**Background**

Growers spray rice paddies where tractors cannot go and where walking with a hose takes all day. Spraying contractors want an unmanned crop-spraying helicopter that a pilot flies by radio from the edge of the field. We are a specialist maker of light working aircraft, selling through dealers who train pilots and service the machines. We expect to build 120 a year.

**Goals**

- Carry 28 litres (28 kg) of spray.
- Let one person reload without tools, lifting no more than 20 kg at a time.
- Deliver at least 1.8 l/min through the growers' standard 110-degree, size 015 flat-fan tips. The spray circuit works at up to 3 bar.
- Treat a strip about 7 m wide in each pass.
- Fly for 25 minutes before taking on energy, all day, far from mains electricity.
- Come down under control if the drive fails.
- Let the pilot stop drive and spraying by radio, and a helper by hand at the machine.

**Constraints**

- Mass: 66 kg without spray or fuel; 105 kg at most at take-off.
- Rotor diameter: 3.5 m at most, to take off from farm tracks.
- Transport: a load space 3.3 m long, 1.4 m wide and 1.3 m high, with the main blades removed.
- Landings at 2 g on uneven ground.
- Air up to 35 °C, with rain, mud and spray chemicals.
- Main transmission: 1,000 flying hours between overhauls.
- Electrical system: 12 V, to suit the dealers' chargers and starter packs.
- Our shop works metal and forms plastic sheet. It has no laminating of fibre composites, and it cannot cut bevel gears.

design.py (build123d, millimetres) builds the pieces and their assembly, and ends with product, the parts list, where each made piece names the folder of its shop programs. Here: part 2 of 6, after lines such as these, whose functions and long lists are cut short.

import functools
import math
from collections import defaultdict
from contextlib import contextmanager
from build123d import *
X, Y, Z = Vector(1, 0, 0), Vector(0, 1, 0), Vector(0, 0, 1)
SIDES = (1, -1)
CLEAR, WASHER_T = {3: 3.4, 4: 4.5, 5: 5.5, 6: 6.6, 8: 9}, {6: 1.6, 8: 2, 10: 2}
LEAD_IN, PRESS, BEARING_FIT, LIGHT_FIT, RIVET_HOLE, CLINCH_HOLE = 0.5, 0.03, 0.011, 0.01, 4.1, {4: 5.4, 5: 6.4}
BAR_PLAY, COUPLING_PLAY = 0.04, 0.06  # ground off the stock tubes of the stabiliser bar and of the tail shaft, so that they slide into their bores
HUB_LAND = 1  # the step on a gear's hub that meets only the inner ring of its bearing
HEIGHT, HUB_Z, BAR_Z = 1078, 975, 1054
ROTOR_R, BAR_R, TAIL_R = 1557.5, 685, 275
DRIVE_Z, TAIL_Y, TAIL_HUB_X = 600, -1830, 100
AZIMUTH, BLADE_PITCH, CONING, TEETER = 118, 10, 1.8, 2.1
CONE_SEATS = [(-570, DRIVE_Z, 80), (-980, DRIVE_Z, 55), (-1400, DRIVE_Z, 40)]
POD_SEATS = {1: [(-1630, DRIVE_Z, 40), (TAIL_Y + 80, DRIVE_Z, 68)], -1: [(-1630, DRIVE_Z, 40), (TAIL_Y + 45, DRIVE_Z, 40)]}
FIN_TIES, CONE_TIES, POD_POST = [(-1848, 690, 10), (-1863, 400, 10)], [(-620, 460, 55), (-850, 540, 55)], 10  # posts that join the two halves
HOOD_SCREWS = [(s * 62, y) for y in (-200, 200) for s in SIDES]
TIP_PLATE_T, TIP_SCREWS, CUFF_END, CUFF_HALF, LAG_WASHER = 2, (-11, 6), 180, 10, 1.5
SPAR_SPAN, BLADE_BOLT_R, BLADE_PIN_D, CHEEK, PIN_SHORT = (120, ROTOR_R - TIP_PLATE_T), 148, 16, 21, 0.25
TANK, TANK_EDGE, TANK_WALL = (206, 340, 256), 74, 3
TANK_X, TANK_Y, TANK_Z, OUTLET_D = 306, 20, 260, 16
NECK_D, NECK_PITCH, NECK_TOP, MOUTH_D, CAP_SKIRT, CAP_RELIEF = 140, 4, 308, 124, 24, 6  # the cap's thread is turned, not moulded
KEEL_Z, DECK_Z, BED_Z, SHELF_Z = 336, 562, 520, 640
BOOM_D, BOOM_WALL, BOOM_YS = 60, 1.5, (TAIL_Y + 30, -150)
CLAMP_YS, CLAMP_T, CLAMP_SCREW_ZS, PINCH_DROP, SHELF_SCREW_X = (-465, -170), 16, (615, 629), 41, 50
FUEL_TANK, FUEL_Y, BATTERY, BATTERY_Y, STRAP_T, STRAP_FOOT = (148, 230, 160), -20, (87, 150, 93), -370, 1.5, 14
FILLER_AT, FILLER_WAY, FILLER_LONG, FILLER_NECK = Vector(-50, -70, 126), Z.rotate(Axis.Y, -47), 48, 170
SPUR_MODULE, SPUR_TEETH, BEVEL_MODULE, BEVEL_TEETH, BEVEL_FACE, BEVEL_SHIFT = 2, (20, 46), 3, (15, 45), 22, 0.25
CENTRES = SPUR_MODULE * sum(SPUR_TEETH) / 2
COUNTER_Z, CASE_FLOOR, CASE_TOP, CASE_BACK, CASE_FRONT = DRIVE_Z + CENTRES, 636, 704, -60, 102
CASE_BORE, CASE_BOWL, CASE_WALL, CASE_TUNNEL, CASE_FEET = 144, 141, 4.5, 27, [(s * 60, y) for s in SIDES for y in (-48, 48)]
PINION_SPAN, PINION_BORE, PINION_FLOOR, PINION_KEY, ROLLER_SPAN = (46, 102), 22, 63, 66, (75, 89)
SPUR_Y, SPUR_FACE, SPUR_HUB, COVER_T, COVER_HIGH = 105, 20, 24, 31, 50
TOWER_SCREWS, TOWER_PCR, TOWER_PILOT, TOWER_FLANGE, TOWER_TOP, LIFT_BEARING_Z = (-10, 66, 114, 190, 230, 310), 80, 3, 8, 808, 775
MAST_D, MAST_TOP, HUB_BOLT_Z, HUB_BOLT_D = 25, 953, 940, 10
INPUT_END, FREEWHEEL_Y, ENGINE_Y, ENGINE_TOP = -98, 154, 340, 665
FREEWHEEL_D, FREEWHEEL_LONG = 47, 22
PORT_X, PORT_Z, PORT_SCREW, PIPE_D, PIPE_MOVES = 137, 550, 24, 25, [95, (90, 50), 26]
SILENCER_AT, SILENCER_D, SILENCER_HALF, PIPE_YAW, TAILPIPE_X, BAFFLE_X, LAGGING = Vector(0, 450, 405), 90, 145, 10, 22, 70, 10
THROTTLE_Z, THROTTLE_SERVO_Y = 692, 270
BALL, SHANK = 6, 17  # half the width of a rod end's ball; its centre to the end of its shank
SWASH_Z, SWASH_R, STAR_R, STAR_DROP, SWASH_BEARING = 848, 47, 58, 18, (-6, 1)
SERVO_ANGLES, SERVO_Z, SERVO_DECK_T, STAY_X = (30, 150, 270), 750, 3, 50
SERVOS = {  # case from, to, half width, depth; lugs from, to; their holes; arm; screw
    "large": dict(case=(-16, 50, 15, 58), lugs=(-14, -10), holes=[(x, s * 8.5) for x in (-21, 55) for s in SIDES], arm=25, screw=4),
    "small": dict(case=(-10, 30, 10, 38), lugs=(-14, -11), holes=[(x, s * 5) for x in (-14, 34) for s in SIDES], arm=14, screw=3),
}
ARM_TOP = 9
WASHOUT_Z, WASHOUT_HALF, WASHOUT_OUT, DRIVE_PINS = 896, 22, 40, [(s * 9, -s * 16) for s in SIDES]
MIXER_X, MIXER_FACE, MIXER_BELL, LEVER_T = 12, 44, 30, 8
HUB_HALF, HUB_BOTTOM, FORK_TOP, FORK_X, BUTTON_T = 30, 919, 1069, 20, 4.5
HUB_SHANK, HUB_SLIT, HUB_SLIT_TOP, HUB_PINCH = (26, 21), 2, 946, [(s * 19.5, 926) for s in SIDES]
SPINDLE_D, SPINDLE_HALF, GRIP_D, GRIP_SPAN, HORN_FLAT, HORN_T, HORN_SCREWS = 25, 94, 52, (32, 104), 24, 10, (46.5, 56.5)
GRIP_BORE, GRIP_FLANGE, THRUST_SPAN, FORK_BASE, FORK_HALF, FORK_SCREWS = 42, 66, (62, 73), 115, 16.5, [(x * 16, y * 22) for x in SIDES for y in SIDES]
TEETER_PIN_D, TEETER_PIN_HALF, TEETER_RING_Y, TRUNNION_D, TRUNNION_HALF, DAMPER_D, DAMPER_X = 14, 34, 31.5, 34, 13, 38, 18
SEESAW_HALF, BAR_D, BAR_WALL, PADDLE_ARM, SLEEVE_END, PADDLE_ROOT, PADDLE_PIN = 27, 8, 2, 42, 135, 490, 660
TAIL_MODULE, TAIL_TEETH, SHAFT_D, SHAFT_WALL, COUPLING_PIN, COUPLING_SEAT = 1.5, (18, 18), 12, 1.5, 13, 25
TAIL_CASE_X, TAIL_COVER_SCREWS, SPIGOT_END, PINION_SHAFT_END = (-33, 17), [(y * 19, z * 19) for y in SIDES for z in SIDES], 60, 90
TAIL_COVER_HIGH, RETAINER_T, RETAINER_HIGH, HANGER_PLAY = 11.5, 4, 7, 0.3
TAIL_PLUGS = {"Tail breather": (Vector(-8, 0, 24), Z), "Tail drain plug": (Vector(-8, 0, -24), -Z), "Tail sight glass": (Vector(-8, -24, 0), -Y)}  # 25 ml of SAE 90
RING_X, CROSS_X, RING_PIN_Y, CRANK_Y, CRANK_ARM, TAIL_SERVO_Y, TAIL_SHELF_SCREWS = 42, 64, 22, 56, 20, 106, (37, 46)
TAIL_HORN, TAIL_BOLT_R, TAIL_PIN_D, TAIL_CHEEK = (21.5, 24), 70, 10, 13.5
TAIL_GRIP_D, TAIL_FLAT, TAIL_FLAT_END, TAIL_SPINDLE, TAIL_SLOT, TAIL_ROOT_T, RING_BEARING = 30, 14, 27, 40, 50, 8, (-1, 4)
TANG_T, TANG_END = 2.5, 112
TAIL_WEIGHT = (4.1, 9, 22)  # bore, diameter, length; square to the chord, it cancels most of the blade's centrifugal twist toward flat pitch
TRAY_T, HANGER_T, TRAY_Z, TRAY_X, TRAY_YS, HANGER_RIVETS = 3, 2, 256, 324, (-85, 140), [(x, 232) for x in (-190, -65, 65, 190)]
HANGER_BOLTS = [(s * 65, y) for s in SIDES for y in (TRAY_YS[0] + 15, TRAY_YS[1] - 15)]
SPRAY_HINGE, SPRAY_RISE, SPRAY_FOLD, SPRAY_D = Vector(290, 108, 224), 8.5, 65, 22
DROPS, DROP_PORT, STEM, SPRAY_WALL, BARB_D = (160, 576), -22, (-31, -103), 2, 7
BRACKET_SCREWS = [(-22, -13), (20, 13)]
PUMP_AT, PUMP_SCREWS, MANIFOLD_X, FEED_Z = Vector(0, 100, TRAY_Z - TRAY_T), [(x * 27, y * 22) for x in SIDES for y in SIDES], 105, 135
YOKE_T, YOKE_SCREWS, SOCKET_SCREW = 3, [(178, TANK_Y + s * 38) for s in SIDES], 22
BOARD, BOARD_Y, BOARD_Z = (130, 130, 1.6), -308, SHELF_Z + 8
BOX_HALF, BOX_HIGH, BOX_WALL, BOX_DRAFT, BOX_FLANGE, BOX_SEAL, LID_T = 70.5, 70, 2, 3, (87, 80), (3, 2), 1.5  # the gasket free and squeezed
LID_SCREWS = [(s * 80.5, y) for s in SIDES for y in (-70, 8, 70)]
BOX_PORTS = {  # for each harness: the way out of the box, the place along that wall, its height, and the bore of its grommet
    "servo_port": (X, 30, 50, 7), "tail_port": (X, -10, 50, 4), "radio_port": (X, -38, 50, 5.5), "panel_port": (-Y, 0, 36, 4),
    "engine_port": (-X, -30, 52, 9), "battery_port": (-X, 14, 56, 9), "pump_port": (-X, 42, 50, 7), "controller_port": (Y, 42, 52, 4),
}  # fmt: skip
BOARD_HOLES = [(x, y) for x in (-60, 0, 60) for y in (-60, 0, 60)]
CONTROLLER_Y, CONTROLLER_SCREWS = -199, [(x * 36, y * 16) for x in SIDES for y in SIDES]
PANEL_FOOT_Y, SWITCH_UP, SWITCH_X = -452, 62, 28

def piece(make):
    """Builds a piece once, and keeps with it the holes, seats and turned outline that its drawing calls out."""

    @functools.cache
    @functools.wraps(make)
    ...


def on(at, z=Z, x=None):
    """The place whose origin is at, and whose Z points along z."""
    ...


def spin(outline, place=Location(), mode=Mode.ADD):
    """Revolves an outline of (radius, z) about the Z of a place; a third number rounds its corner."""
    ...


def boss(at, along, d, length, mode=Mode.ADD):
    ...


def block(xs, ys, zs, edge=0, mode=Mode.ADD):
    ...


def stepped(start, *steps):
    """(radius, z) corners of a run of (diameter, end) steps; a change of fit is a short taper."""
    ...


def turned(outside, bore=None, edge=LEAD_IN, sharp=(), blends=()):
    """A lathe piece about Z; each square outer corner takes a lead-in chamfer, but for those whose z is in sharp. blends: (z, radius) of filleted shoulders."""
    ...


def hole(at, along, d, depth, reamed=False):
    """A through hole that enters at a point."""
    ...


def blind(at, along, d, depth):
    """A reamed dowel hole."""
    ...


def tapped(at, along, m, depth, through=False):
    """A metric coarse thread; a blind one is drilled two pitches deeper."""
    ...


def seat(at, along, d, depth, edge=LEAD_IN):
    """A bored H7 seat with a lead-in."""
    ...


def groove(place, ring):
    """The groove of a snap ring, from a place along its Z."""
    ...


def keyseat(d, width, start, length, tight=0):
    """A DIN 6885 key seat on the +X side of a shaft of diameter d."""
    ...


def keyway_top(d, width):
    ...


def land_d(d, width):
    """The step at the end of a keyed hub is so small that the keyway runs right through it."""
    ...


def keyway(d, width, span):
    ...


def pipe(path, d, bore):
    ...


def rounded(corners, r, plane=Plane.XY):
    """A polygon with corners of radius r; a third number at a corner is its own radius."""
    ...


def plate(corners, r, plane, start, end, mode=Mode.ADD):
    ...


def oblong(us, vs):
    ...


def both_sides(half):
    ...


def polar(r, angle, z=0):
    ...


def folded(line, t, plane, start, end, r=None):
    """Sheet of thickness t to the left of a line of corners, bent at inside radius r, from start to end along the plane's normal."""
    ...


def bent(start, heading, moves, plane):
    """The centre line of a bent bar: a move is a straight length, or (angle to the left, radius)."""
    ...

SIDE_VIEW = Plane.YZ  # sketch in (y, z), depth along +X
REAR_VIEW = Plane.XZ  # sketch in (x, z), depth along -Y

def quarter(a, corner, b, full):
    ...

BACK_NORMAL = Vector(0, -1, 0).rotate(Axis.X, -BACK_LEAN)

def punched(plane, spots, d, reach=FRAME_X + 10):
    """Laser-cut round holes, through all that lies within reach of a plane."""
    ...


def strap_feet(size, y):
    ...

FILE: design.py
@piece
def make_avionics_shelf():
    with BuildPart() as shelf:
        plate(oblong((-77, 77), (CLAMP_YS[0] - 10, CLAMP_YS[1] + 10)), 6, Plane.XY, 0, 2)
        punched(Plane.XY, [(s * SHELF_SCREW_X, y) for s in SIDES for y in CLAMP_YS] + HOOD_SCREWS[:2] + [(x, CONTROLLER_Y + y) for x, y in CONTROLLER_SCREWS], CLEAR[4])
        punched(Plane.XY, [(x, BOARD_Y + y) for x, y in BOARD_HOLES], 4.2)
    return shelf.part


PANEL_SLOPE = BACK_NORMAL.cross(X)
PANEL_PLANE = Plane(Vector(0, PANEL_FOOT_Y, SHELF_Z + 2) + PANEL_SLOPE * SWITCH_UP + BACK_NORMAL * 2, X, BACK_NORMAL)


@piece
def make_switch_panel():
    foot = Vector(0, PANEL_FOOT_Y, SHELF_Z + 2)
    with BuildPart() as panel:
        folded([tuple(p)[1:] for p in (foot - Y * 22, foot, foot + PANEL_SLOPE * 125)], 2, SIDE_VIEW, -70, 70)
        punched(Plane.XY.offset(foot.Z), [(s * SHELF_SCREW_X, CLAMP_YS[0]) for s in SIDES], CLEAR[4], 3)
        punched(PANEL_PLANE, both_sides([(SWITCH_X, 0)]), 6.4, 5)
    return panel.part


@piece
def make_post(length, d=10):
    with BuildPart() as post:
        boss((0, 0, 0), Z, d, length)
        tapped((0, 0, 0), Z, 4, 11)
        tapped((0, 0, length), -Z, 4, 11)
    return post.part


@piece
def make_strap(size):
    half, high, toe = size[1] / 2, size[2], size[1] / 2 + STRAP_FOOT + 9
    with BuildPart() as strap:
        folded([(-toe, 0), (-half, 0), (-half, high), (half, high), (half, 0), (toe, 0)], STRAP_T, SIDE_VIEW, -15, 15)
        punched(Plane.XY, strap_feet(size, 0), CLEAR[5], 5)
    return strap.part


@piece
def make_battery_cradle():
    half, toe = BATTERY[0] / 2 + STRAP_T + 0.2, BATTERY[1] / 2 + STRAP_FOOT + 9
    with BuildPart() as cradle:
        folded([(-half, 30), (-half, 0), (half, 0), (half, 30)], STRAP_T, REAR_VIEW, -55, 55)
        plate(oblong((-15, 15), (-toe, toe)), 4, Plane.XY, 0, STRAP_T)
        punched(Plane.XY, strap_feet(BATTERY, 0), CLEAR[5], 5)
    return cradle.part


def fuel_form(wall=0):
    w, long, high = FUEL_TANK
    with BuildPart() as form:
        block((wall - w / 2, w / 2 - wall), (wall - long / 2, long / 2 - wall), (wall, high - wall), 36 - wall)
        boss(FILLER_AT - FILLER_WAY * 10, FILLER_WAY, 32 - 2 * wall, FILLER_LONG + 10 - wall)
        fillet(form.edges(Select.NEW), 4 + wall)
    return form.part


FUEL_OUTLET = Vector(28, FUEL_TANK[1] / 2, 46)


@piece
def make_fuel_tank():
    with BuildPart() as tank:
        add(fuel_form())
        add(fuel_form(TANK_WALL), mode=Mode.SUBTRACT)
        hole(FILLER_AT + FILLER_WAY * FILLER_LONG, -FILLER_WAY, 22, TANK_WALL + 1)
        hole(FUEL_OUTLET, -Y, 12, TANK_WALL)
    return tank.part


def box_form(wall=0):
    with BuildPart() as form:
        extrude(rounded(oblong(*[(wall - BOX_HALF, BOX_HALF - wall)] * 2), 13 - wall, Plane.XY.offset(wall)), BOX_HIGH - wall, Z, taper=-BOX_DRAFT)
        fillet(form.faces().sort_by(Axis.Z)[0].edges(), 5 - wall)
    return form.part


def box_port(name):
    """The place of a grommet on the outside of the box."""
    way, along, high, _ = BOX_PORTS[name]
    lean = math.tan(math.radians(BOX_DRAFT))
    return Plane(on(way * (BOX_HALF + high * lean) + Z.cross(way) * along + Z * high, way - Z * lean))


@piece
def make_board_box():
    wide, long = BOX_FLANGE
    with BuildPart() as box:
        add(box_form())
        block((-wide, wide), (-long, long), (BOX_HIGH - BOX_WALL, BOX_HIGH))
        add(box_form(BOX_WALL), mode=Mode.SUBTRACT)
        for x, y in BOARD_HOLES:
            hole((x, y, 0), Z, 5.5, BOX_WALL + 1)
        for x, y in LID_SCREWS:
            hole((x, y, BOX_HIGH), -Z, CLEAR[3], BOX_WALL)
        for name, (*_, bore) in BOX_PORTS.items():
            port = box_port(name)
            hole(port.origin + port.z_dir, -port.z_dir, bore + 4, BOX_WALL + 2)
    return box.part


@piece
def make_box_gasket():
    wide, long = BOX_FLANGE
    with BuildPart() as gasket:
        with BuildSketch():
            RectangleRounded(2 * wide, 2 * long, 3)
            RectangleRounded(2 * BOX_HALF, 2 * BOX_HALF, 13, mode=Mode.SUBTRACT)
            with Locations(*LID_SCREWS):
                Circle(CLEAR[3] / 2, mode=Mode.SUBTRACT)
        extrude(amount=BOX_SEAL[0])
    return gasket.part


@piece
def make_box_lid():
    wide, long = BOX_FLANGE[0], BOX_FLANGE[1] + LID_T
    with BuildPart() as lid:
        folded([(-long, -8), (-long, 0), (long, 0), (long, -8)], LID_T, SIDE_VIEW, -wide, wide)
        punched(Plane.XY, LID_SCREWS, CLEAR[3], 3)
    return lid.part


@piece
def make_power_board():
    with BuildPart() as board:
        with BuildSketch():
            Rectangle(*BOARD[:2])
            with Locations(*BOARD_HOLES):
                Circle(1.6, mode=Mode.SUBTRACT)
        extrude(amount=BOARD[2])
    return board.part


# ---------------------------------------------------------------- exhaust


@piece
def make_exhaust_pipe():
    with BuildPart() as exhaust:
        pipe(bent((0, 0), (0, -1), PIPE_MOVES, SIDE_VIEW), PIPE_D, PIPE_D - 3)
    return exhaust.part


@piece
def make_exhaust_flange():
    with BuildPart() as flange:
        with BuildSketch():
            SlotOverall(68, 38)
            Circle(PIPE_D / 2 + 0.1, mode=Mode.SUBTRACT)
            with GridLocations(2 * PORT_SCREW, 0, 2, 1):
                Circle(CLEAR[6] / 2, mode=Mode.SUBTRACT)
        extrude(amount=4)
    return flange.part


@piece
def make_tube(d, wall, length):
    with BuildPart() as tube:
        turned(stepped(0, (d, length)), stepped(0, (d - 2 * wall, length)), 0)
    return tube.part


def exhaust_port(side):
    return Pos(side * PORT_X, ENGINE_Y, PORT_Z) * Rot(0, 0, side * PIPE_YAW)


def silencer_ports(side, r):
    """Where a header and a tailpipe lie at r from the silencer's axis, and the way in."""
    header = Y.rotate(Axis.Z, side * PIPE_YAW)
    inlet = Vector(side * PORT_X, ENGINE_Y - SILENCER_AT.Y) + header * ((SILENCER_AT.Y - ENGINE_Y - r) / header.Y)
    return [(inlet, header), (Vector(side * TAILPIPE_X, 0, -r), Z)]


@piece
def make_silencer_shell():
    with BuildPart() as shell:
        pipe(Edge.make_line(-X * SILENCER_HALF, X * SILENCER_HALF), SILENCER_D, SILENCER_D - 2)
        for s in SIDES:
            for at, along in silencer_ports(s, SILENCER_D / 2 + 2.5):
                hole(at, along, PIPE_D, 9)
    return shell.part


@piece
def make_baffle():
    """Each cylinder blows into an end chamber, and through these holes into the middle one."""
    with BuildPart() as baffle:
        with BuildSketch():
            Circle(SILENCER_D / 2 - 1.05)
            for r, count in ((14, 6), (25, 12), (36, 18)):
                with PolarLocations(r, count):
                    Circle(2.5, mode=Mode.SUBTRACT)
        extrude(amount=1)
    return baffle.part


@piece
def make_silencer_end():
    with BuildPart() as end:
        boss((0, 0, 0), Z, SILENCER_D, 1)
    return end.part


@piece
def make_throttle_bracket():
    servo = SERVOS["small"]
    with BuildPart() as bracket:
        folded([(36, 2), (9, 2), (9, 44)], 2, REAR_VIEW, -20, 40)
        plate(oblong((-servo["case"][1] - 0.3, 0.3 - servo["case"][0]), (THROTTLE_RISE - 10.3, 50)), 0, SIDE_VIEW, 0, 15, Mode.SUBTRACT)
        punched(SIDE_VIEW, [(-x, THROTTLE_RISE + y) for x, y in servo["holes"]], CLEAR[3])
        punched(Plane.XY, THROTTLE_FEET, CLEAR[4], 3)
    return bracket.part


@piece
def make_nut_strip():
    with BuildPart() as strip:
        Box(6, 18, 4, align=(Align.CENTER, Align.CENTER, Align.MAX))
        for _, y in SERVOS["small"]["holes"][:2]:
            tapped((0, y, 0), -Z, 3, 4, through=True)
    return strip.part


THROTTLE_RISE, THROTTLE_FEET, THROTTLE_X = THROTTLE_Z - ENGINE_TOP, [(28, 13), (28, -33)], 23


# ---------------------------------------------------------------- main gearbox


def pear(upper, lower):
    """The outline round the countershaft (at the origin) and the input shaft under it."""
    lean = math.degrees(math.asin((upper - lower) / CENTRES))
    a, b = polar(upper, -lean), polar(lower, -lean) - Y * CENTRES
    c, d = (Vector(-p.X, p.Y) for p in (b, a))
    return Face(Wire([Edge.make_three_point_arc(a, Y * upper, d), Edge.make_line(d, c), Edge.make_three_point_arc(c, -Y * (CENTRES + lower), b), Edge.make_line(b, a)]))


COVER_PLANE = Plane((0, CASE_FRONT, COUNTER_Z), -X, Y)
COVER_SCREWS = [polar(57, a) for a in (-24, 40, 90, 140, 204)] + [polar(30, a) - Y * CENTRES for a in (-40, 220)]
COVER_DOWELS = [polar(57, a) for a in (20, 160)]
DOWEL_SLOT, DOWEL_DEEP = (7, 5.02), 9  # the second dowel only clocks the cover: its slot points at the first
OIL_PLUGS = [(polar(63, 65, 13), polar(1, 65)), (Vector(0, -CENTRES - 36, 13), -Y)]  # filler with breather, and drain
CAP_SCREWS = [polar(25, 45 + 90 * k) for k in range(4)]
CAP_PLANE = Plane((0, CASE_BACK, DRIVE_Z), X, -Y)


def drafted(corners, r, reach, mode=Mode.ADD):
    """An outline in the casting's parting plane, drawn out to both sides."""
    extrude(rounded(corners, r, SIDE_VIEW), reach, both=True, taper=1.2, mode=mode)


def case_form(stock=0):
    """The outside of the sand casting, parted on x = 0, with stock on the faces that are machined."""
    wall_y, r, top, floor = CASE_FRONT - 14.5, CASE_BOWL / 2 + CASE_WALL, CASE_TOP + 2 * stock, CASE_FLOOR - CASE_WALL
    tunnel, back = CASE_TUNNEL / 2 + CASE_WALL, CASE_BACK - 2 * stock
    with BuildPart() as form:
        spin([(0, floor - 2), (r, floor - 2, 6), (r, CASE_TOP - 15, 3), (87, CASE_TOP - 14, 2), (87, top), (0, top)])
        drafted(oblong((-99, 99), (floor - 1.6, 800)), 0, 99, Mode.INTERSECT)
        spin([(0, DRIVE_Z + 12), (28.5, DRIVE_Z + 16, 4), (28.5, CASE_FLOOR), (0, CASE_FLOOR)])
        plate(both_sides([(0, floor - 3, 36), (37, floor - 2, 30), (37, top, 0)]), 0, REAR_VIEW, -wall_y - 4, -60)
        drafted(oblong((-99, 99), (500, CASE_TOP + 2 + stock)), 0, 99, Mode.INTERSECT)
        with BuildPart():  # the input shaft's tunnel
            spin([(0, back), (31.5, back), (31.5, CASE_BACK + 12), (tunnel, CASE_BACK + 21, 4), (tunnel, wall_y - 5, 4), (tunnel + 8, wall_y + 3), (0, wall_y + 3)], on((0, 0, DRIVE_Z), Y))
            drafted(oblong((CASE_BACK - 1 - stock, 99), (500, 800)), 0, 40, Mode.INTERSECT)
        with BuildPart():  # the wall that the cover closes on
            extrude(pear(63, 36).moved(COVER_PLANE.location), 20, both=True)
            drafted(oblong((wall_y, CASE_FRONT + 2 + stock), (500, 800)), 0, 70, Mode.INTERSECT)
        for x, y in CASE_FEET[:2]:
            drafted(oblong((y - 3.3, y + 3.3), (DECK_Z + 5, floor + 3)), 0, x - 12)
            drafted([(y - 9, DECK_Z - 2 - stock, 0), (y + 9, DECK_Z - 2 - stock, 0), (y + 9, DECK_Z + 18), (y - 9, DECK_Z + 18)], 4, x + 9)
        drafted(oblong((CASE_FEET[0][1], wall_y + 4), (DECK_Z + 9, floor + 3)), 0, CASE_WALL / 2)  # the pattern maker's R3 fillets are left out
    return form.part


@piece
def make_gear_case():
    with BuildPart() as case:
        add(case_form())
        block((-99, 99), (-99, CASE_FRONT), (DECK_Z, 900), mode=Mode.INTERSECT)
        spin([(0, CASE_FLOOR), (CASE_BOWL / 2, CASE_FLOOR, 3), (CASE_BOWL / 2, CASE_TOP), (0, CASE_TOP)], mode=Mode.SUBTRACT)
        boss((0, 0, CASE_TOP), -Z, CASE_BORE, TOWER_PILOT + 1, Mode.SUBTRACT)
        boss((0, CASE_BACK, DRIVE_Z), Y, CASE_TUNNEL, CASE_FRONT - CASE_BACK, Mode.SUBTRACT)
        seat((0, 0, CASE_FLOOR), -Z, 47, 14)  # 6204
        boss((0, 0, CASE_FLOOR), -Z, 36, 16, Mode.SUBTRACT)
        seat((0, CASE_FRONT, COUNTER_Z), -Y, 62, CASE_FRONT - ROLLER_SPAN[0])  # NU 1007
        groove(on((0, ROLLER_SPAN[1], COUNTER_Z), Y), "SB 62")
        boss((0, CASE_FRONT, COUNTER_Z), -Y, 56, 40, Mode.SUBTRACT)  # passes the pinion's 52.1 mm tips
        seat((0, CASE_BACK, DRIVE_Z), Y, 40, 12)  # 6203
        for a in TOWER_SCREWS:
            over_neck = 60 < a < 120
            tapped(polar(TOWER_PCR, a, CASE_TOP), -Z, 6, 16 if over_neck else 18, through=not over_neck)
        for x, y in CASE_FEET:
            tapped((x, y, DECK_Z), Z, 8, 17, through=True)
        for p in COVER_SCREWS:
            tapped(COVER_PLANE.from_local_coords(p), -Y, 5, 14.5, through=True)
        for p in COVER_DOWELS:
            blind(COVER_PLANE.from_local_coords(p), -Y, 5, 8)
        for p in CAP_SCREWS:
            tapped(CAP_PLANE.from_local_coords(p), Y, 4, 8)
    return case.part


@piece
def make_gear_cover():
    pocket, inside = SPUR_Y + SPUR_FACE + 2 - CASE_FRONT, SPUR_Y + SPUR_HUB - CASE_FRONT
    with BuildPart() as cover:
        extrude(pear(63, 36), COVER_T, Z)
        extrude(pear(29, 25), COVER_HIGH, Z)
        extrude(pear(51, 24), pocket, Z, mode=Mode.SUBTRACT)
        seat((0, 0, pocket), Z, 47, inside + 14 - pocket)  # 6204
        boss((0, 0, pocket), Z, 36, inside + 17 - pocket, Mode.SUBTRACT)
        seat((0, -CENTRES, pocket), Z, 40, inside + 12 - pocket)  # NJ 203
        boss((0, -CENTRES, 0), Z, 26, COVER_HIGH, Mode.SUBTRACT)
        seat((0, -CENTRES, COVER_HIGH), -Z, 30, 7)  # seal 17 x 30 x 7
        for p in COVER_SCREWS:
            hole(p, Z, CLEAR[5], COVER_T)
        blind(COVER_DOWELS[0], Z, 5, DOWEL_DEEP)
        with BuildSketch(), Locations(COVER_DOWELS[1]):
            SlotOverall(*DOWEL_SLOT)
        extrude(amount=DOWEL_DEEP, mode=Mode.SUBTRACT)
        for s in SIDES:  # sight glass and speed sensor
            tapped((s * 63, 0, 13), -X * s, 10, 13, through=True)
        for at, out in OIL_PLUGS:
            tapped(at, -out, 10, 13, through=True)
    return cover.part


@piece
def make_mast_tower():
    top, lift = TOWER_TOP - CASE_TOP, LIFT_BEARING_Z - CASE_TOP
    with BuildPart() as tower:
        outside = [*stepped(-TOWER_PILOT, (CASE_BORE - 0.06, 0), (174, TOWER_FLANGE)), (42, TOWER_FLANGE), (33, 30), (31, top)]
        turned(outside, stepped(-TOWER_PILOT, (132, 1), (56, lift), (52, lift + 20.6), (36, top - 7), (40, top)))  # 3205 and seal 25 x 40 x 7
        for a in TOWER_SCREWS:
            hole(polar(TOWER_PCR, a, TOWER_FLANGE), -Z, CLEAR[6], TOWER_FLANGE)
    return tower.part


@piece
def make_seal_cap():
    with BuildPart() as cap:
        turned(stepped(0, (58, 5), (40, 10)), stepped(0, (26, 3), (30, 10)))
        for p in CAP_SCREWS:
            hole(p + Z * 5, -Z, CLEAR[4], 5)
    return cap.part


@piece
def make_mast():
    with BuildPart() as mast:
        turned(stepped(CASE_FLOOR - 14, (20 + BEARING_FIT, CASE_FLOOR), (MAST_D, CASE_TOP), (31, LIFT_BEARING_Z), (MAST_D + BEARING_FIT, TOWER_TOP + 4), (MAST_D - 0.04, MAST_TOP)))
        keyseat(MAST_D, 8, CASE_TOP - 33, 32)
        hole((0, MAST_D / 2, HUB_BOLT_Z), -Y, HUB_BOLT_D, MAST_D, reamed=True)
    return mast.part


@piece
def make_input_shaft():
    with BuildPart() as shaft:
        turned(stepped(INPUT_END, (SHAFT_D, CASE_BACK - 14), (17, CASE_BACK + 12), (21, SPUR_Y), (17 + PRESS, SPUR_Y + SPUR_HUB - 1), (17, FREEWHEEL_Y + FREEWHEEL_LONG)))
        for y in (SPUR_Y + 4, FREEWHEEL_Y + 2):
            keyseat(17, 5, y, 18)
        tapped((0, 0, FREEWHEEL_Y + FREEWHEEL_LONG), -Z, 5, 11)
        hole((SHAFT_D / 2, 0, INPUT_END - 1 + COUPLING_PIN), -X, 4, SHAFT_D, reamed=True)
    return shaft.part


@piece
def make_countershaft():
    """The pinion's long hub runs in a roller bearing right behind its teeth: 6.3 kN at full torque, for 2,000 hours."""
    start, collar = PINION_FLOOR + 1, PINION_SPAN[1]
    with BuildPart() as shaft:
        turned(stepped(start, (PINION_BORE, collar), (31, SPUR_Y), (20 + PRESS, SPUR_Y + SPUR_HUB - 1), (20, SPUR_Y + SPUR_HUB + 14)), blends=[(collar, 1.5)])
        keyseat(PINION_BORE, 6, PINION_KEY, 28)
        keyseat(20, 6, SPUR_Y + 4, 18)
        tapped((0, 0, start), Z, 6, 14)
    return shaft.part


def flank(module, teeth, thick, tip, root, count):
    """(radius, half angle) up an involute flank of 20 degrees; thick is the tooth at the pitch circle."""
    r, pressure = module * teeth / 2, math.radians(20)
    base, involute = r * math.cos(pressure), lambda a: math.tan(a) - a
    low = max(base, r - root)
    radii = [low + (r + tip - low) * (k / (count - 1)) ** 1.3 for k in range(count)]
    points = [(rho, thick / (2 * r) + involute(pressure) - involute(math.acos(base / rho))) for rho in radii]
    return [(r - root, points[0][1])] * (low > r - root) + points


BACKLASH = 0.1


@piece
def make_spur_gear(teeth, bore, key):
    m, edges = SPUR_MODULE, []
    side = flank(m, teeth, math.pi * m / 2 - BACKLASH, m, 1.25 * m, 6)
    for k in range(teeth):
        rise, fall, following = ([polar(rho, 360 * n / teeth + s * math.degrees(half)) for rho, half in side] for n, s in ((k, -1), (k, 1), (k + 1, -1)))
        edges += [Edge.make_spline(rise), Edge.make_line(rise[-1], fall[-1]), Edge.make_spline(fall[::-1]), Edge.make_line(fall[0], following[0])]
    with BuildPart() as gear:
        outside = stepped(0, (m * (teeth + 2), SPUR_FACE), (bore + 14, SPUR_HUB - HUB_LAND), (land_d(bore, key), SPUR_HUB))
        turned(outside, stepped(0, (bore, SPUR_HUB)))
        extrude(Face(Wire.make_circle(m * teeth), [Wire(edges)]), SPUR_FACE, Z, mode=Mode.SUBTRACT)
        keyway(bore, key, (0, SPUR_HUB))
        for k in range(6 * (teeth > 40)):
            hole(polar(27, 30 + 60 * k, SPUR_FACE), -Z, 18, SPUR_FACE)
    return gear.part


@piece
def make_ring(bore, d, length):
    with BuildPart() as ring:
        turned(stepped(0, (d, length)), stepped(0, (bore, length)), 0.3 * (bore > 6))
    return ring.part


@piece
def make_collar(bore, *steps):
    """Backs a thrust bearing's washer all over, and hands its load to the inner ring of the next bearing."""
    with BuildPart() as collar:
        turned(stepped(0, *steps), stepped(0, (bore, steps[-1][1])), 0.2)
    return collar.part


@piece
def make_sleeve(bore, *steps):
    """A hollow pin that carries the shear, so that its bolt only clamps."""
    length = steps[-1][1]
    with BuildPart() as sleeve:
        turned(stepped(0, *steps), edge=0.2)
        hole((0, 0, length), -Z, bore, length)
    return sleeve.part


# ---------------------------------------------------------------- swashplate and head

SERVO_FACE = STAR_R + BALL + ARM_TOP
SERVO_WALL = SERVO_FACE - SERVOS["large"]["lugs"][1]


@piece
def make_servo_deck():
    t, servo, rise = SERVO_DECK_T, SERVOS["large"], SERVO_Z - CASE_TOP - TOWER_FLANGE
    star, edge, span = SWASH_Z - STAR_DROP - CASE_TOP - TOWER_FLANGE, SERVO_WALL - 2 * t, (-53, 37)
    stay = STAR_R + BALL  # the post of the rod that keeps the swashplate from turning
    with BuildPart() as deck:
        plate([tuple(Vector(edge, s * span[0]).rotate(Axis.Z, a))[:2] for a in SERVO_ANGLES for s in SIDES], 0, Plane.XY, 0, t)
        block((-17, 17), (stay - 2 * t, 120), (0, t), mode=Mode.SUBTRACT)
        folded([(stay - 10, 0), (stay + t, 0), (stay + t, 20)], t, SIDE_VIEW, -14, 14)
        plate([(-14, 15, 0), (14, 15, 0), (14, star - 64, 20), (STAY_X + 8, star - 4), (STAY_X + 8, star + 8), (STAY_X - 8, star + 8), (-14, star - 56, 20)], 6, REAR_VIEW, -stay - t, -stay)
        punched(REAR_VIEW, [(STAY_X, star)], CLEAR[4])
        for a in SERVO_ANGLES:
            wall = Plane(polar(SERVO_WALL, a, rise), polar(1, a + 90), polar(1, a))
            folded([(edge - 5, 0), (SERVO_WALL, 0), (SERVO_WALL, rise + 22)], t, Plane((0, 0, 0), polar(1, a), polar(1, a - 90)), -span[1], -span[0])
            plate(oblong((servo["case"][0] - servo["arm"] - 0.3, servo["case"][1] - servo["arm"] + 0.3), (-15.3, 15.3)), 1, wall, -t, 0, Mode.SUBTRACT)
            punched(wall, [(x - servo["arm"], y) for x, y in servo["holes"]], CLEAR[4], t)
        punched(Plane.XY, [(0, 0)], 88, t)
        punched(Plane.XY, [tuple(polar(TOWER_PCR, a))[:2] for a in TOWER_SCREWS], CLEAR[6], t)
    return deck.part


def spokes(r, arms, wide, blend):
    """A disc with arms (angle, reach), blended where they meet it."""
    with BuildSketch() as star:
        with Locations(Rot(0, 0, arms[0][0])):
            Circle(r)
        for angle, reach in arms:
            with Locations(Rot(0, 0, angle)):
                Rectangle(reach, wide, align=(Align.MIN, Align.CENTER))
        fillet([v for v in star.vertices() if abs(math.hypot(v.X, v.Y) - r) < 0.01 and abs(v.Y) > 0.01], blend)
    return star.face()


@piece
def make_swash_star():
    with BuildPart() as star:
        extrude(spokes(26.5, [(a, STAR_R - BALL) for a in (*SERVO_ANGLES, 90)], 12, 5.5).moved(Pos(0, 0, -STAR_DROP)), 6, both=True)
        turned(stepped(-STAR_DROP, (53, SWASH_BEARING[0]), (50, 6)), edge=0)  # 6810
        boss((0, 0, -30), Z, 40, 40, Mode.SUBTRACT)
        seat((0, 0, 6), -Z, 42, 12)
        groove(Pos(0, 0, SWASH_BEARING[1]), "SW 50")
        for a in (*SERVO_ANGLES, 90):
            tapped(polar(STAR_R - BALL, a, -STAR_DROP), -polar(1, a), 4, 9)
    return star.part


@piece
def make_swash_ring():
    with BuildPart() as ring:
        extrude(spokes(36.5, [(90 * k, SWASH_R - BALL) for k in range(4)], 12, 5.5).moved(Pos(0, 0, -10)), 16)
        boss((0, 0, -10), Z, 59, 16, Mode.SUBTRACT)
        seat((0, 0, -10), Z, 65, 10 + SWASH_BEARING[1])  # 6810
        groove(on(Z * SWASH_BEARING[0], -Z), "SB 65")
        for k in range(4):
            tapped(polar(SWASH_R - BALL, 90 * k), -polar(1, 90 * k), 4, 12, through=True)
    return ring.part


@piece
def make_washout_block():
    with BuildPart() as slider:
        plate(oblong((-22, 22), (-WASHOUT_HALF, WASHOUT_HALF)), 8, Plane.XY, -10, 10)
        seat((0, 0, 10), -Z, MAST_D, 20)
        for s, (x, y) in zip(SIDES, DRIVE_PINS):
            hole((x, y, 10), -Z, 5.1, 20)
            tapped((0, s * WASHOUT_HALF, 0), -Y * s, 4, 10, through=True)
    return slider.part


WASHOUT_FACE = WASHOUT_HALF + BALL + LEVER_T / 2


@piece
def make_washout_arm():
    inner, outer = WASHOUT_FACE - LEVER_T, WASHOUT_FACE
    with BuildPart() as arm:
        plate([(47, inner, 1), (47, outer, 1), (-34, outer), (-54, 16), (-54, BALL, 1), (-40, BALL, 1), (-40, 15), (-29, inner)], 6, Plane.XY, -7.5, 7.5)
        hole((0, outer, 0), -Y, 10, LEVER_T, reamed=True)
        tapped((WASHOUT_OUT, outer, 0), -Y, 4, LEVER_T, through=True)
        tapped((-SWASH_R, BALL, 0), Y, 4, 9)
    return arm.part


@piece
def make_drive_link():
    with BuildPart() as link:
        plate(both_sides([(5, -27, 1), (9, 8, 7)]), 0, Plane.XY, -LEVER_T / 2, LEVER_T / 2)
        hole((0, 0, LEVER_T / 2), -Z, 10, LEVER_T, reamed=True)
        tapped((0, -27, 0), Y, 4, 10)
    return link.part


@piece
def make_mixer():
    with BuildPart() as mixer:
        plate([(-MIXER_X - 5, -5), (0, -8.5, 8), (MIXER_BELL + 5, -5), (MIXER_BELL + 5, 5), (0, 8.5, 8), (-MIXER_X - 5, 5)], 4, Plane.XY, -LEVER_T / 2, LEVER_T / 2)
        hole((0, 0, LEVER_T / 2), -Z, 10, LEVER_T, reamed=True)
        for x in (-MIXER_X, MIXER_BELL):
            tapped((x, 0, LEVER_T / 2), -Z, 4, LEVER_T, through=True)
    return mixer.part


@piece
def make_rotor_hub():
    low, top, (wide, thick) = HUB_Z - 25, HUB_Z + 25, HUB_SHANK
    with BuildPart() as hub:
        block((-HUB_HALF, HUB_HALF), (-23, 23), (low, top))
        boss((0, -HUB_HALF, HUB_Z), Y, 30, 2 * HUB_HALF)
        plate(both_sides([(wide, HUB_BOTTOM, 1), (wide, low - 6, 8), (HUB_HALF, low, 0)]), 0, REAR_VIEW, -thick, thick)
        plate(both_sides([(HUB_HALF, top, 0), (FORK_X + 4, top + 10, 8), (FORK_X + 4, FORK_TOP, 0), (FORK_X - 4, FORK_TOP, 0), (FORK_X - 4, top + 2, 8)]), 0, REAR_VIEW, -12, 12)
        seat((0, 0, HUB_BOTTOM), Z, MAST_D, MAST_TOP - HUB_BOTTOM + 0.3)
        block((-HUB_HALF, HUB_HALF), (-HUB_SLIT / 2, HUB_SLIT / 2), (HUB_BOTTOM, HUB_SLIT_TOP), mode=Mode.SUBTRACT)
        for x, z in HUB_PINCH:
            hole((x, thick, z), -Y, CLEAR[6], thick - HUB_SLIT / 2)
            tapped((x, -thick, z), Y, 6, 2 * thick, through=True)
        hole((0, thick, HUB_BOLT_Z), -Y, HUB_BOLT_D, 2 * thick, reamed=True)
        hole((0, HUB_HALF, HUB_Z), -Y, TEETER_PIN_D + 2, 2 * HUB_HALF, reamed=True)  # ISO 3547 bushes
        for s, (x, y) in zip(SIDES, DRIVE_PINS):
            seat((s * HUB_HALF, 0, HUB_Z), -X * s, DAMPER_D, HUB_HALF + 1)
            hole((s * (FORK_X + 4), 0, BAR_Z), -X * s, 10, 8, reamed=True)
            tapped((s * FORK_X, 0, FORK_TOP), -Z, 4, 6.6)
            blind((x, y, HUB_BOTTOM), Z, 5, 12)
    return hub.part


@piece
def make_head_button():
    with BuildPart() as button:
        turned([(26, 0), (26, BUTTON_T), (15, BUTTON_T), (11, 7), (5, HEIGHT - FORK_TOP)], edge=0.2)
        for s in SIDES:
            hole((s * FORK_X, 0, BUTTON_T), -Z, CLEAR[4], BUTTON_T)
    return button.part


@piece
def make_spindle():
    """At full torque 120 N m of bending and the blade's pull give 112 MPa beside the trunnion's fillets."""
    neck = THRUST_SPAN[1] - 1.5
    steps = ((20, -neck), (SPINDLE_D, -TRUNNION_HALF), (TRUNNION_D, TRUNNION_HALF), (SPINDLE_D, neck), (20, SPINDLE_HALF))
    with BuildPart() as spindle:
        turned(stepped(-SPINDLE_HALF, *steps), sharp=(-TRUNNION_HALF, TRUNNION_HALF), blends=[(s * z, r) for s in SIDES for z, r in ((TRUNNION_HALF, 4), (neck, 1.5))])
        for s in SIDES:
            tapped((0, 0, s * SPINDLE_HALF), -Z * s, 10, 22)
        hole((TRUNNION_D / 2, 0, 0), -X, TEETER_PIN_D, TRUNNION_D, reamed=True)
    return spindle.part


@piece
def make_teeter_pin():
    """Fast in the spindle, it takes the mast's torque from two lined bushes 50 mm apart: 27 MPa on each."""
    with BuildPart() as pin:
        turned(stepped(-TEETER_PIN_HALF, (TEETER_PIN_D + PRESS, TEETER_PIN_HALF)))
        for s in SIDES:
            groove(on(Z * s * TEETER_RING_Y, Z * s), "SW 14")
    return pin.part

# In a grip Z runs out along the blade, X points the way of the lift and Y to the leading edge
CONE_PLANE = Plane((0, 0, BLADE_BOLT_R), Z.rotate(Axis.Y, CONING), X.rotate(Axis.Y, CONING))
HORN_PLANE, HORN_END = Plane((0, 0, 0), Z, Y.rotate(Axis.Z, BLADE_PITCH)), 63


@piece
def make_blade_grip():
    (start, end), thrust = GRIP_SPAN, THRUST_SPAN[0]
    with BuildPart() as grip:
        outside = [*stepped(start, (GRIP_D, end - 28)), *stepped(end - 20, (GRIP_FLANGE, end))]
        turned(outside, stepped(start, (GRIP_BORE, start + 9), (37, start + 10), (28, thrust), (GRIP_BORE, end)), sharp=(start + 9, start + 10, thrust))  # 6905, 81105, collar, 6004
        for x, y in FORK_SCREWS:
            tapped((x, y, end), -Z, 6, 15.5)
        plate(oblong((start - 1, HORN_END + 1), (-20, 20)), 0, HORN_PLANE, HORN_FLAT, 30, Mode.SUBTRACT)
        for u in HORN_SCREWS:
            tapped(HORN_PLANE.from_local_coords((u, 0, HORN_FLAT)), -HORN_PLANE.z_dir, 5, 10.5, through=True)
    return grip.part


@piece
def make_blade_fork():
    start, floor, slot = GRIP_SPAN[1], FORK_BASE + 1.2 - BLADE_BOLT_R, CUFF_HALF + LAG_WASHER + 0.02
    across = Plane(CONE_PLANE.origin, CONE_PLANE.x_dir, Y)
    with BuildPart() as fork:
        turned(stepped(start - 3, (GRIP_BORE - 0.04, start), (GRIP_FLANGE, BLADE_BOLT_R + 17)))
        plate(oblong((floor, 40), (-slot, slot)), 5.5, across, -40, 40, Mode.SUBTRACT)
        for s in SIDES:
            plate(oblong((floor, 40), (s * CHEEK, s * 50)), 5.5, across, -40, 40, Mode.SUBTRACT)
            block((-40, 40), (s * FORK_HALF, s * 40), (FORK_BASE, 200), mode=Mode.SUBTRACT)
        hole(CONE_PLANE.from_local_coords((0, 0, CHEEK)), -CONE_PLANE.z_dir, BLADE_PIN_D, 2 * CHEEK, reamed=True)
        hole((0, 0, start - 3), Z, 18, 18)  # round the head of the spindle's screw
        for x, y in FORK_SCREWS:
            hole((x, y, start), Z, CLEAR[6], FORK_BASE - start)
    return fork.part


@piece
def make_pitch_horn():
    inner, back = MIXER_FACE - LEVER_T, HORN_FLAT + HORN_T
    with BuildPart() as horn:
        plate([(5, inner), (24, inner, 6), (38, HORN_FLAT), (HORN_END, HORN_FLAT), (HORN_END, back), (39, back, 6), (27, MIXER_FACE, 6), (5, MIXER_FACE)], 1, Plane.XY, -7, 7)
        tapped((MIXER_X, MIXER_FACE, 0), -Y, 4, LEVER_T, through=True)
        for u in HORN_SCREWS:
            hole((u, back, 0), -Y, CLEAR[5], HORN_T)
    return horn.part


MIXER_BALL_Y, BELL_X = MIXER_FACE + 2 * BALL + LEVER_T / 2, MIXER_X + MIXER_BELL


@piece
def make_seesaw():
    face = BELL_X - BALL
    half = [(-14, -SEESAW_HALF, 1), (14, -SEESAW_HALF, 5.5), (face - 9, -42, 5.5), (face - 9, -MIXER_BALL_Y - 6, 1), (face, -MIXER_BALL_Y - 6, 1), (face, -38, 5.5), (14, -15, 5.5)]
    with BuildPart() as seesaw:
        plate(half + [(-x, -y, r) for x, y, r in half], 0, Plane.XY, -11, 11)
        hole((0, SEESAW_HALF, 0), -Y, 11.5, 2 * SEESAW_HALF)
        for s in SIDES:
            seat((0, s * SEESAW_HALF, 0), -Y * s, 16, 5)  # 688
            tapped((s * 14, 0, 0), -X * s, 4, 9, through=True)
            tapped((s * face, -s * MIXER_BALL_Y, 0), -X * s, 4, 9, through=True)
    return seesaw.part


@piece
def make_paddle_arm():
    with BuildPart() as arm:
        plate([(-10, -11, 9), (PADDLE_ARM + 5, -5), (PADDLE_ARM + 5, 5), (-10, 11, 9)], 4, Plane.XY, 1, 11)
        boss((0, 0, 0), Z, 10.4, 1)
        hole((0, 0, 11), -Z, BAR_D, 11, reamed=True)
        tapped((PADDLE_ARM, 0, 11), -Z, 4, 10, through=True)
        tapped((0, -10.2, 6), Y, 5, 7.2, through=True)
    return arm.part


@piece
def make_bar_sleeve():
    long = SLEEVE_END - SEESAW_HALF - 11
    with BuildPart() as sleeve:
        turned(stepped(0, (16, long - 30), (19, long)))
        for z, way in ((0, Z), (long, -Z)):
            hole((0, 0, z), way, BAR_D + 0.1, long / 2)
        tapped((9.5, 0, long - 15), -X, 5, 7, through=True)
    return sleeve.part


@piece
def make_stabiliser_bar():
    with BuildPart() as bar:
        pipe(Edge.make_line(Y * (10 - BAR_R), Y * (BAR_R - 10)), BAR_D - BAR_PLAY, BAR_D - 2 * BAR_WALL)  # slides through two 688 bearings
        for s in SIDES:
            hole((0, s * PADDLE_PIN, BAR_D / 2 + 0.1), -Z, 3, BAR_D + 0.2, reamed=True)
    return bar.part


def lens(z, chord, thick, tail=0.5):
    """A symmetric aerofoil across Z, its thickest place on the axis and its leading edge toward -Y."""
    edges, ends = [], [Vector(s * tail, 0.72 * chord, z) for s in SIDES]
    for s, end in zip(SIDES, ends):
        crest = Vector(s * thick / 2, 0, z)
        edges += [Edge.make_bezier(*quarter((0, -0.28 * chord, z), (crest.X, -0.28 * chord, z), crest, 0.55)), Edge.make_bezier(crest, crest + Y * 0.3 * chord, end)]
    return Face(Wire([*edges, Edge.make_line(*ends)]))


@piece
def make_paddle():
    with BuildPart() as paddle:
        loft([lens(PADDLE_ROOT, 82, 14), lens(BAR_R - 8, 82, 14), lens(BAR_R, 72, 9)], ruled=True)
        boss((0, 0, PADDLE_ROOT), Z, BAR_D + 0.2, BAR_R - 9 - PADDLE_ROOT, Mode.SUBTRACT)
        hole((7.1, 0, PADDLE_PIN), -X, 3, 14.2)
    return paddle.part


# ---------------------------------------------------------------- tail

HANGER_YS, HANGER_SCREWS = [y for y, _, _ in CONE_SEATS + POD_SEATS[1][:1]], (X, -X, Z)
SPIGOT_D = BOOM_D - 2 * BOOM_WALL - 0.6  # clears the raw tube's scatter; its screws centre it
SPIGOT_SCREWS = [(X, y) for y in TAIL_SHELF_SCREWS] + [(way, POD_SEATS[-1][1][0] - TAIL_Y) for way in (-X, Z, -Z)]
RETAINER_SCREWS = [polar(22, 45 + 90 * k) for k in range(4)]
TAIL_SHAFT_YS = (TAIL_Y + PINION_SHAFT_END + 2, INPUT_END - 2)


@piece
def make_tail_boom():
    with BuildPart() as boom:
        pipe(Edge.make_line(*(Y * y for y in BOOM_YS)), BOOM_D, BOOM_D - 2 * BOOM_WALL)
        for way, y in [(way, y) for way in HANGER_SCREWS for y in HANGER_YS] + [(way, TAIL_Y + y) for way, y in SPIGOT_SCREWS]:
            hole(Y * y + way * (BOOM_D / 2 + 0.1), -way, CLEAR[4], 3)
    return boom.part


@piece
def make_tail_shaft():
    with BuildPart() as shaft:
        pipe(Edge.make_line(*(Z * y for y in TAIL_SHAFT_YS)), SHAFT_D, SHAFT_D - 2 * SHAFT_WALL)
        chamfer(shaft.edges().filter_by(GeomType.CIRCLE).group_by(SortBy.RADIUS)[-1], LEAD_IN)
        for y, s in zip(TAIL_SHAFT_YS, SIDES):
            spin(oblong(((SHAFT_D - COUPLING_PLAY) / 2, SHAFT_D), (y, y + s * COUPLING_SEAT)), mode=Mode.SUBTRACT)  # for the coupling's 12 H7 bore
            hole((SHAFT_D / 2 + 0.1, 0, y + s * (COUPLING_PIN - 1)), -X, 4, SHAFT_D + 0.2, reamed=True)
    return shaft.part


@piece
def make_hanger():
    d = BOOM_D - 2 * BOOM_WALL - HANGER_PLAY
    with BuildPart() as hanger:
        turned(stepped(-7, (d, 7)), stepped(-7, (27, -2), (32, 7)), 1)  # 6002
        for way in (X, -X, Y):
            tapped(way * d / 2, -way, 4, 8)
        for a in (45, 135, 225, 270, 315):  # they lighten it, and clock it on the mandrel that carries it into the boom
            hole(polar(22, a, 7), -Z, 8, 14)
    return hanger.part


@piece
def make_tail_case():
    left, right = TAIL_CASE_X
    with BuildPart() as case:
        block((left, right), (-24, 30), (-24, 24))
        boss((0, 30, 0), Y, SPIGOT_D, SPIGOT_END - 30)
        seat((right, 0, 0), -X, 38, right + 24)
        seat((-24, 0, 0), -X, 22, 6)  # 6900
        boss((-24, 0, 0), -X, 17, 7, Mode.SUBTRACT)
        seat((0, SPIGOT_END, 0), -Y, 32, SPIGOT_END - 27)  # 6201
        boss((0, 8, 0), Y, 30, 20, Mode.SUBTRACT)
        for y, z in TAIL_COVER_SCREWS:
            tapped((right, y, z), -X, 3, 8)
        for way, y in SPIGOT_SCREWS:
            tapped(Y * y + way * SPIGOT_D / 2, -way, 4, 8.6)
        for p in RETAINER_SCREWS:
            tapped((p.X, SPIGOT_END, -p.Y), -Y, 3, 7)
        for at, out in TAIL_PLUGS.values():
            tapped(at, -out, 6, 5.5, through=True)
    return case.part


@piece
def make_tail_cover():
    with BuildPart() as cover:
        plate(oblong((-24, 24), (-24, 24)), 5, Plane.XY, 0, 3)
        turned(stepped(-1.5, (37.96, 0), (28, TAIL_COVER_HIGH)), stepped(-1.5, (15, TAIL_COVER_HIGH)), 0)
        seat((0, 0, -1.5), Z, 22, 7.5)  # 6900
        seat((0, 0, TAIL_COVER_HIGH), -Z, 18, 4)  # seal 10 x 18 x 4
        for x, y in TAIL_COVER_SCREWS:
            hole((x, y, 0), Z, CLEAR[3], 3)
    return cover.part


@piece
def make_bearing_retainer():
    with BuildPart() as retainer:
        turned(stepped(0, (52, RETAINER_T), (30, RETAINER_HIGH)), stepped(0, (27, 1), (16, 2), (22, RETAINER_HIGH)), sharp=(1, 2))  # seal 12 x 22 x 5
        for p in RETAINER_SCREWS:
            hole(p + Z * RETAINER_T, -Z, CLEAR[3], RETAINER_T)
    return retainer.part


@piece
def make_pinion_shaft():
    with BuildPart() as shaft:
        turned(stepped(11, (10, 26), (SHAFT_D + LIGHT_FIT, 37), (16, SPIGOT_END - 10), (SHAFT_D + LIGHT_FIT, SPIGOT_END), (SHAFT_D, PINION_SHAFT_END)))
        keyseat(10, 3, 13, 10)
        hole((SHAFT_D / 2, 0, PINION_SHAFT_END + 1 - COUPLING_PIN), -X, 4, SHAFT_D, reamed=True)
    return shaft.part


@piece
def make_tail_rotor_shaft():
    with BuildPart() as shaft:
        turned(stepped(-30, (10 + LIGHT_FIT, -9), (13, TAIL_CASE_X[1]), (10 + LIGHT_FIT, 29), (9.96, TAIL_HUB_X + 10)))
        for x in (-21, 47):
            keyseat(10, 3, x, 10)
        hole((0, 5, TAIL_HUB_X), -Y, 3, 10, reamed=True)
    return shaft.part


@piece
def make_pitch_slider():
    reach, face = TAIL_HORN[0] + 5, TAIL_HORN[1] - BALL
    half = [(-9, 10, 6), (reach - 10, face, 1), (reach, face, 1), (reach, 2, 4)]
    with BuildPart() as slider:
        plate(half + [(-x, -y, r) for x, y, r in half], 0, Plane.XY, CROSS_X - 4, CROSS_X + 4)
        turned(stepped(RING_X - 4, (15, RING_X + RING_BEARING[1]), (17.5, CROSS_X)), edge=0)  # 6802
        groove(on(Z * (RING_X + RING_BEARING[0]), -Z), "SW 15")
        hole((0, 0, CROSS_X + 4), -Z, 10, CROSS_X + 8 - RING_X, reamed=True)
        block((0, keyway_top(10, 3)), (-1.53, 1.53), (0, 99), mode=Mode.SUBTRACT)
        for s in SIDES:
            tapped((s * TAIL_HORN[0], s * face, CROSS_X), -Y * s, 4, 9)
    return slider.part


@piece
def make_pitch_ring():
    with BuildPart() as ring:
        extrude(spokes(15, [(0, RING_PIN_Y + 5)], 13, 5.5).moved(Pos(0, 0, -4)), 11)
        boss((0, 0, -4), Z, 20, 11, Mode.SUBTRACT)
        seat((0, 0, 7), -Z, 24, 7 - RING_BEARING[0])  # 6802
        groove(Pos(0, 0, RING_BEARING[1]), "SB 24")
        tapped((RING_PIN_Y, 6.5, 0), -Y, 4, 13, through=True)
    return ring.part


@piece
def make_bellcrank():
    pin = RING_PIN_Y - CRANK_Y
    with BuildPart() as crank:
        plate([(-6, pin - 3.5, 1), (6, pin - 3.5, 1), (6, -6, 5.5), (CRANK_ARM + 5, -5), (CRANK_ARM + 5, 5), (-8.5, 9, 8)], 4, Plane.XY, -LEVER_T / 2, LEVER_T / 2)
        plate(oblong((-3.03, 3.03), (pin - 12, pin + 4)), 3, Plane.XY, -5, 5, Mode.SUBTRACT)
        hole((0, 0, LEVER_T / 2), -Z, 10, LEVER_T, reamed=True)
        tapped((CRANK_ARM, 0, LEVER_T / 2), -Z, 4, LEVER_T, through=True)
    return crank.part


TAIL_SERVO_X = RING_X + CRANK_ARM - SERVOS["small"]["arm"]


@piece
def make_tail_servo_shelf():
    servo, wall = SERVOS["small"], BOOM_D / 2
    aft, fore = (TAIL_SERVO_Y + end + gap for end, gap in zip(servo["case"], (-0.5, 0.5)))
    with BuildPart() as shelf:
        notch = [(58, aft), (TAIL_SERVO_X - 10.5, aft, 2.6), (TAIL_SERVO_X - 10.5, fore, 2.6), (58, fore)]
        plate([(wall, 31), (41, 31), (41, 52, 2.6), (49, 52, 3), (58, 68), *notch, (58, fore + 8), (wall, fore + 8)], 1, Plane.XY, -5, 5)
        tapped((RING_X, CRANK_Y, 5), -Z, 4, 10, through=True)
        for along, across in servo["holes"]:
            tapped((TAIL_SERVO_X + across, TAIL_SERVO_Y + along, 5), -Z, 3, 10, through=True)
        fin_y, _, fin_x = POD_SEATS[1][1]
        tapped((fin_x - POD_POST, fin_y - TAIL_Y, 0), -X, 4, 9.5)
        for y in TAIL_SHELF_SCREWS:
            hole((41, y, 0), -X, CLEAR[4], 11)
    return shelf.part


@piece
def make_tail_hub():
    with BuildPart() as hub:
        turned(stepped(-TAIL_SPINDLE, (8, -12), (10.4, -10), (20, 10), (10.4, 12), (8, TAIL_SPINDLE)))
        for s in SIDES:
            tapped((0, 0, s * TAIL_SPINDLE), -Z * s, 5, 11)
        hole((10, 0, 0), -X, 10, 20, reamed=True)
        hole((0, 10, 0), -Y, 3, 20, reamed=True)
    return hub.part


@piece
def make_tail_grip():
    end, slot = TAIL_BOLT_R + 12, TAIL_ROOT_T / 2 + 0.05
    with BuildPart() as grip:
        turned(stepped(12, (TAIL_GRIP_D, end)), stepped(12, (16, 17), (11, 25), (22, end)), sharp=(17, 25))  # 688, AXK 0821, collar, 608
        plate(oblong((-slot, slot), (TAIL_SLOT, 99)), 3.1, REAR_VIEW, -20, 20, Mode.SUBTRACT)
        for s in SIDES:
            plate([(s * 16, TAIL_SLOT), (s * TAIL_CHEEK, TAIL_SLOT + 10), (s * TAIL_CHEEK, 99), (s * 16, 99)], 0, REAR_VIEW, -20, 20, Mode.SUBTRACT)
        block((-9, 9), (-20, -TAIL_FLAT), (0, TAIL_FLAT_END), mode=Mode.SUBTRACT)
        block((TAIL_FLAT, 20), (-9, 9), (0, TAIL_FLAT_END), mode=Mode.SUBTRACT)
        hole((TAIL_CHEEK, 0, TAIL_BOLT_R), -X, TAIL_PIN_D, 2 * TAIL_CHEEK, reamed=True)
        for out in (-Y, X):  # the horn and the counterweight
            tapped(out * TAIL_FLAT + Z * TAIL_HORN[0], -out, 4, 9.2, through=True)
    return grip.part


def make_tail_counterweight():
    return make_sleeve(TAIL_WEIGHT[0], TAIL_WEIGHT[1:])


def tail_blade_form():
    """The pair gives 123 N at a lift coefficient of 0.8."""
    root = TAIL_SLOT + 2
    with BuildPart() as blade:
        loft([lens(84, 34, 7.6), lens(TANG_END, 54, 5.6), lens(TAIL_R - 15, 46, 4.6), lens(TAIL_R, 32, 2.6)], ruled=True)
        plate([(-14, root, 10), (14, root, 10), (14, 92), (-10, 92)], 3, SIDE_VIEW, -TAIL_ROOT_T / 2, TAIL_ROOT_T / 2)
        punched(SIDE_VIEW, [(0, TAIL_BOLT_R)], TAIL_PIN_D + 2)  # ISO 3547 bush
    return blade.part


@piece
def make_tail_blade_tang():
    """Moulded into the root, and keyed by its holes, it carries the blade's pull round the eye."""
    root = TAIL_SLOT + 4
    with BuildPart() as tang:
        plate([(-12, root, 8), (12, root, 8), (12, TANG_END), (-6, TANG_END)], 3, SIDE_VIEW, -TANG_T / 2, TANG_T / 2)
        hole((TANG_T / 2, 0, TAIL_BOLT_R), -X, TAIL_PIN_D + 2, TANG_T, reamed=True)
        punched(SIDE_VIEW, [(2.5, TANG_END - 7 - 10 * k) for k in range(3)], 6)
    return tang.part


@piece
def make_tail_blade():
    with BuildPart() as blade:
        add(tail_blade_form())
        add(make_tail_blade_tang(), mode=Mode.SUBTRACT)
    return blade.part


# ---------------------------------------------------------------- sprayer


@piece
def make_sprayer_tray():
    aft, fore = TRAY_YS
    top = Plane.XY.offset(TRAY_Z)
    with BuildPart() as tray:
        folded([(fore, TRAY_Z - 46), (fore, TRAY_Z), (aft, TRAY_Z), (aft, TRAY_Z - 46)], TRAY_T, SIDE_VIEW, -262, 262)
        plate(oblong((-TRAY_X, TRAY_X), (aft + 2 * TRAY_T, fore - 2 * TRAY_T)), 10, top, -TRAY_T, 0)
        punched(REAR_VIEW, HANGER_RIVETS, RIVET_HOLE, 200)
        punched(top, both_sides([(TANK_X, TANK_Y)]), OUTLET_D + 2, 3)
        punched(top, both_sides([(TANK_X, TANK_Y + s * SOCKET_SCREW) for s in SIDES]) + [(x, PUMP_AT.Y + y) for x, y in PUMP_SCREWS], CLEAR[4], 3)
        punched(top, [(s * (SPRAY_HINGE.X + x), SPRAY_HINGE.Y + s * y) for s in SIDES for x, y in BRACKET_SCREWS] + [(MANIFOLD_X, PUMP_AT.Y)], CLEAR[5], 3)
        punched(top, both_sides(YOKE_SCREWS), CLINCH_HOLE[5], 3)
        for s in SIDES:
            plate(oblong((s * 20, s * 152), (-62, 56)), 20, top, -TRAY_T, 0, Mode.SUBTRACT)
    return tray.part


@piece
def make_tray_hanger():
    with BuildPart() as hanger:
        plate(both_sides([(222, 218), (222, 262), (78, 320), (78, KEEL_Z - 2 * HANGER_T, 0)]), 6, REAR_VIEW, 0, HANGER_T)
        folded([(26, KEEL_Z), (-HANGER_T, KEEL_Z), (-HANGER_T, KEEL_Z - 10)], HANGER_T, SIDE_VIEW, -78, 78)
        punched(REAR_VIEW, HANGER_RIVETS, RIVET_HOLE)
        punched(REAR_VIEW, both_sides([(0, 290), (62, 286), (122, 272)]), 26)
        punched(Plane.XY.offset(KEEL_Z), [(x, y - TRAY_YS[0]) for x, y in HANGER_BOLTS[::2]], CLEAR[5], 3)
    return hanger.part


@piece
def make_tank_pad():
    with BuildPart() as pad:
        plate(oblong((-22, 22), (-14, 14)), 4, Plane.XY, 0, TANK_Z - TRAY_Z)
    return pad.part


@piece
def make_tank_yoke():
    """Holds a tank down on its pads and upright by its neck. X from the mast, Y from the middle of the tank."""
    side, top = TANK_X - TANK[0] / 2 - 1, TANK_Z + TANK[2]
    with BuildPart() as yoke:
        folded([(side - 37, TRAY_Z), (side, TRAY_Z), (side, top - 61), (side + 16, top), (side + 30, top)], YOKE_T, REAR_VIEW, -55, 55)
        plate([(x, s * y, r) for s in SIDES for x, y, r in ((side + 24, 55, 0), (TANK_X - 50, 82, 20), (TANK_X + 82, 82, 80))[::s]], 0, Plane.XY, top, top + YOKE_T)
        punched(Plane.XY.offset(top), [(TANK_X, 0)], NECK_D + 2, 5)
        punched(Plane.XY.offset(TRAY_Z), [(x, y - TANK_Y) for x, y in YOKE_SCREWS], CLEAR[5], 5)
        punched(SIDE_VIEW.offset(side), [(0, TRAY_Z + 85), (0, TRAY_Z + 155)], 50, 5)
    return yoke.part


SPRAY_PLANE = Plane((0, 0, 0), X.rotate(Axis.Y, -SPRAY_RISE), Z.rotate(Axis.Y, -SPRAY_RISE))
FOLD_PIN = (-15 * math.tan(math.radians(SPRAY_FOLD / 2)), 15)


@piece
def make_spray_bracket():
    top, under = TRAY_Z - TRAY_T - SPRAY_HINGE.Z, SPRAY_PLANE.offset(SPRAY_D / 2)
    with BuildPart() as bracket:
        block((-29, 27), (-25, 25), (0, top))
        split(bisect_by=under)
        tapped(under.origin, under.z_dir, 8, 19.5, through=True)
        for s in SIDES:
            blind(under.from_local_coords((FOLD_PIN[0], s * FOLD_PIN[1], 0)), under.z_dir, 8, 12)
        for x, y in BRACKET_SCREWS:
            tapped((x, y, top), -Z, 5, 11)
    return bracket.part


@piece
def make_spray_knuckle():
    half = SPRAY_D / 2
    with BuildPart() as knuckle:
        block((-18, 30), (-half, half), (-half, half))
        boss((30, 0, 0), X, SPRAY_D - 2 * SPRAY_WALL - 0.2, 30)
        hole((0, 0, half), -Z, 10, SPRAY_D, reamed=True)
    return knuckle.part


@piece
def make_spray_boom():
    with BuildPart() as boom:
        pipe(Edge.make_line(X * 30, X * (DROPS[1] + 14)), SPRAY_D, SPRAY_D - 2 * SPRAY_WALL)
        for x in DROPS:  # the tip of a screw keeps each drop in its place
            hole((x, 0, SPRAY_D / 2 + 0.1), -Z, 5.1, SPRAY_WALL + 1)
    return boom.part


@piece
def make_drop_block():
    with BuildPart() as drop:
        plate(both_sides([(9, -41, 2), (9, -17, 6), (17, -9, 10), (17, 17, 12)]), 0, SIDE_VIEW, -14, 14)
        seat((14, 0, 0), -X, SPRAY_D + 0.1, 28)
        tapped((14, 0, DROP_PORT), -X, 8, 28, through=True)
        tapped((0, 0, -41), Z, 10, 12.4)
        tapped((0, 0, 17), -Z, 5, 6.5, through=True)
    return drop.part
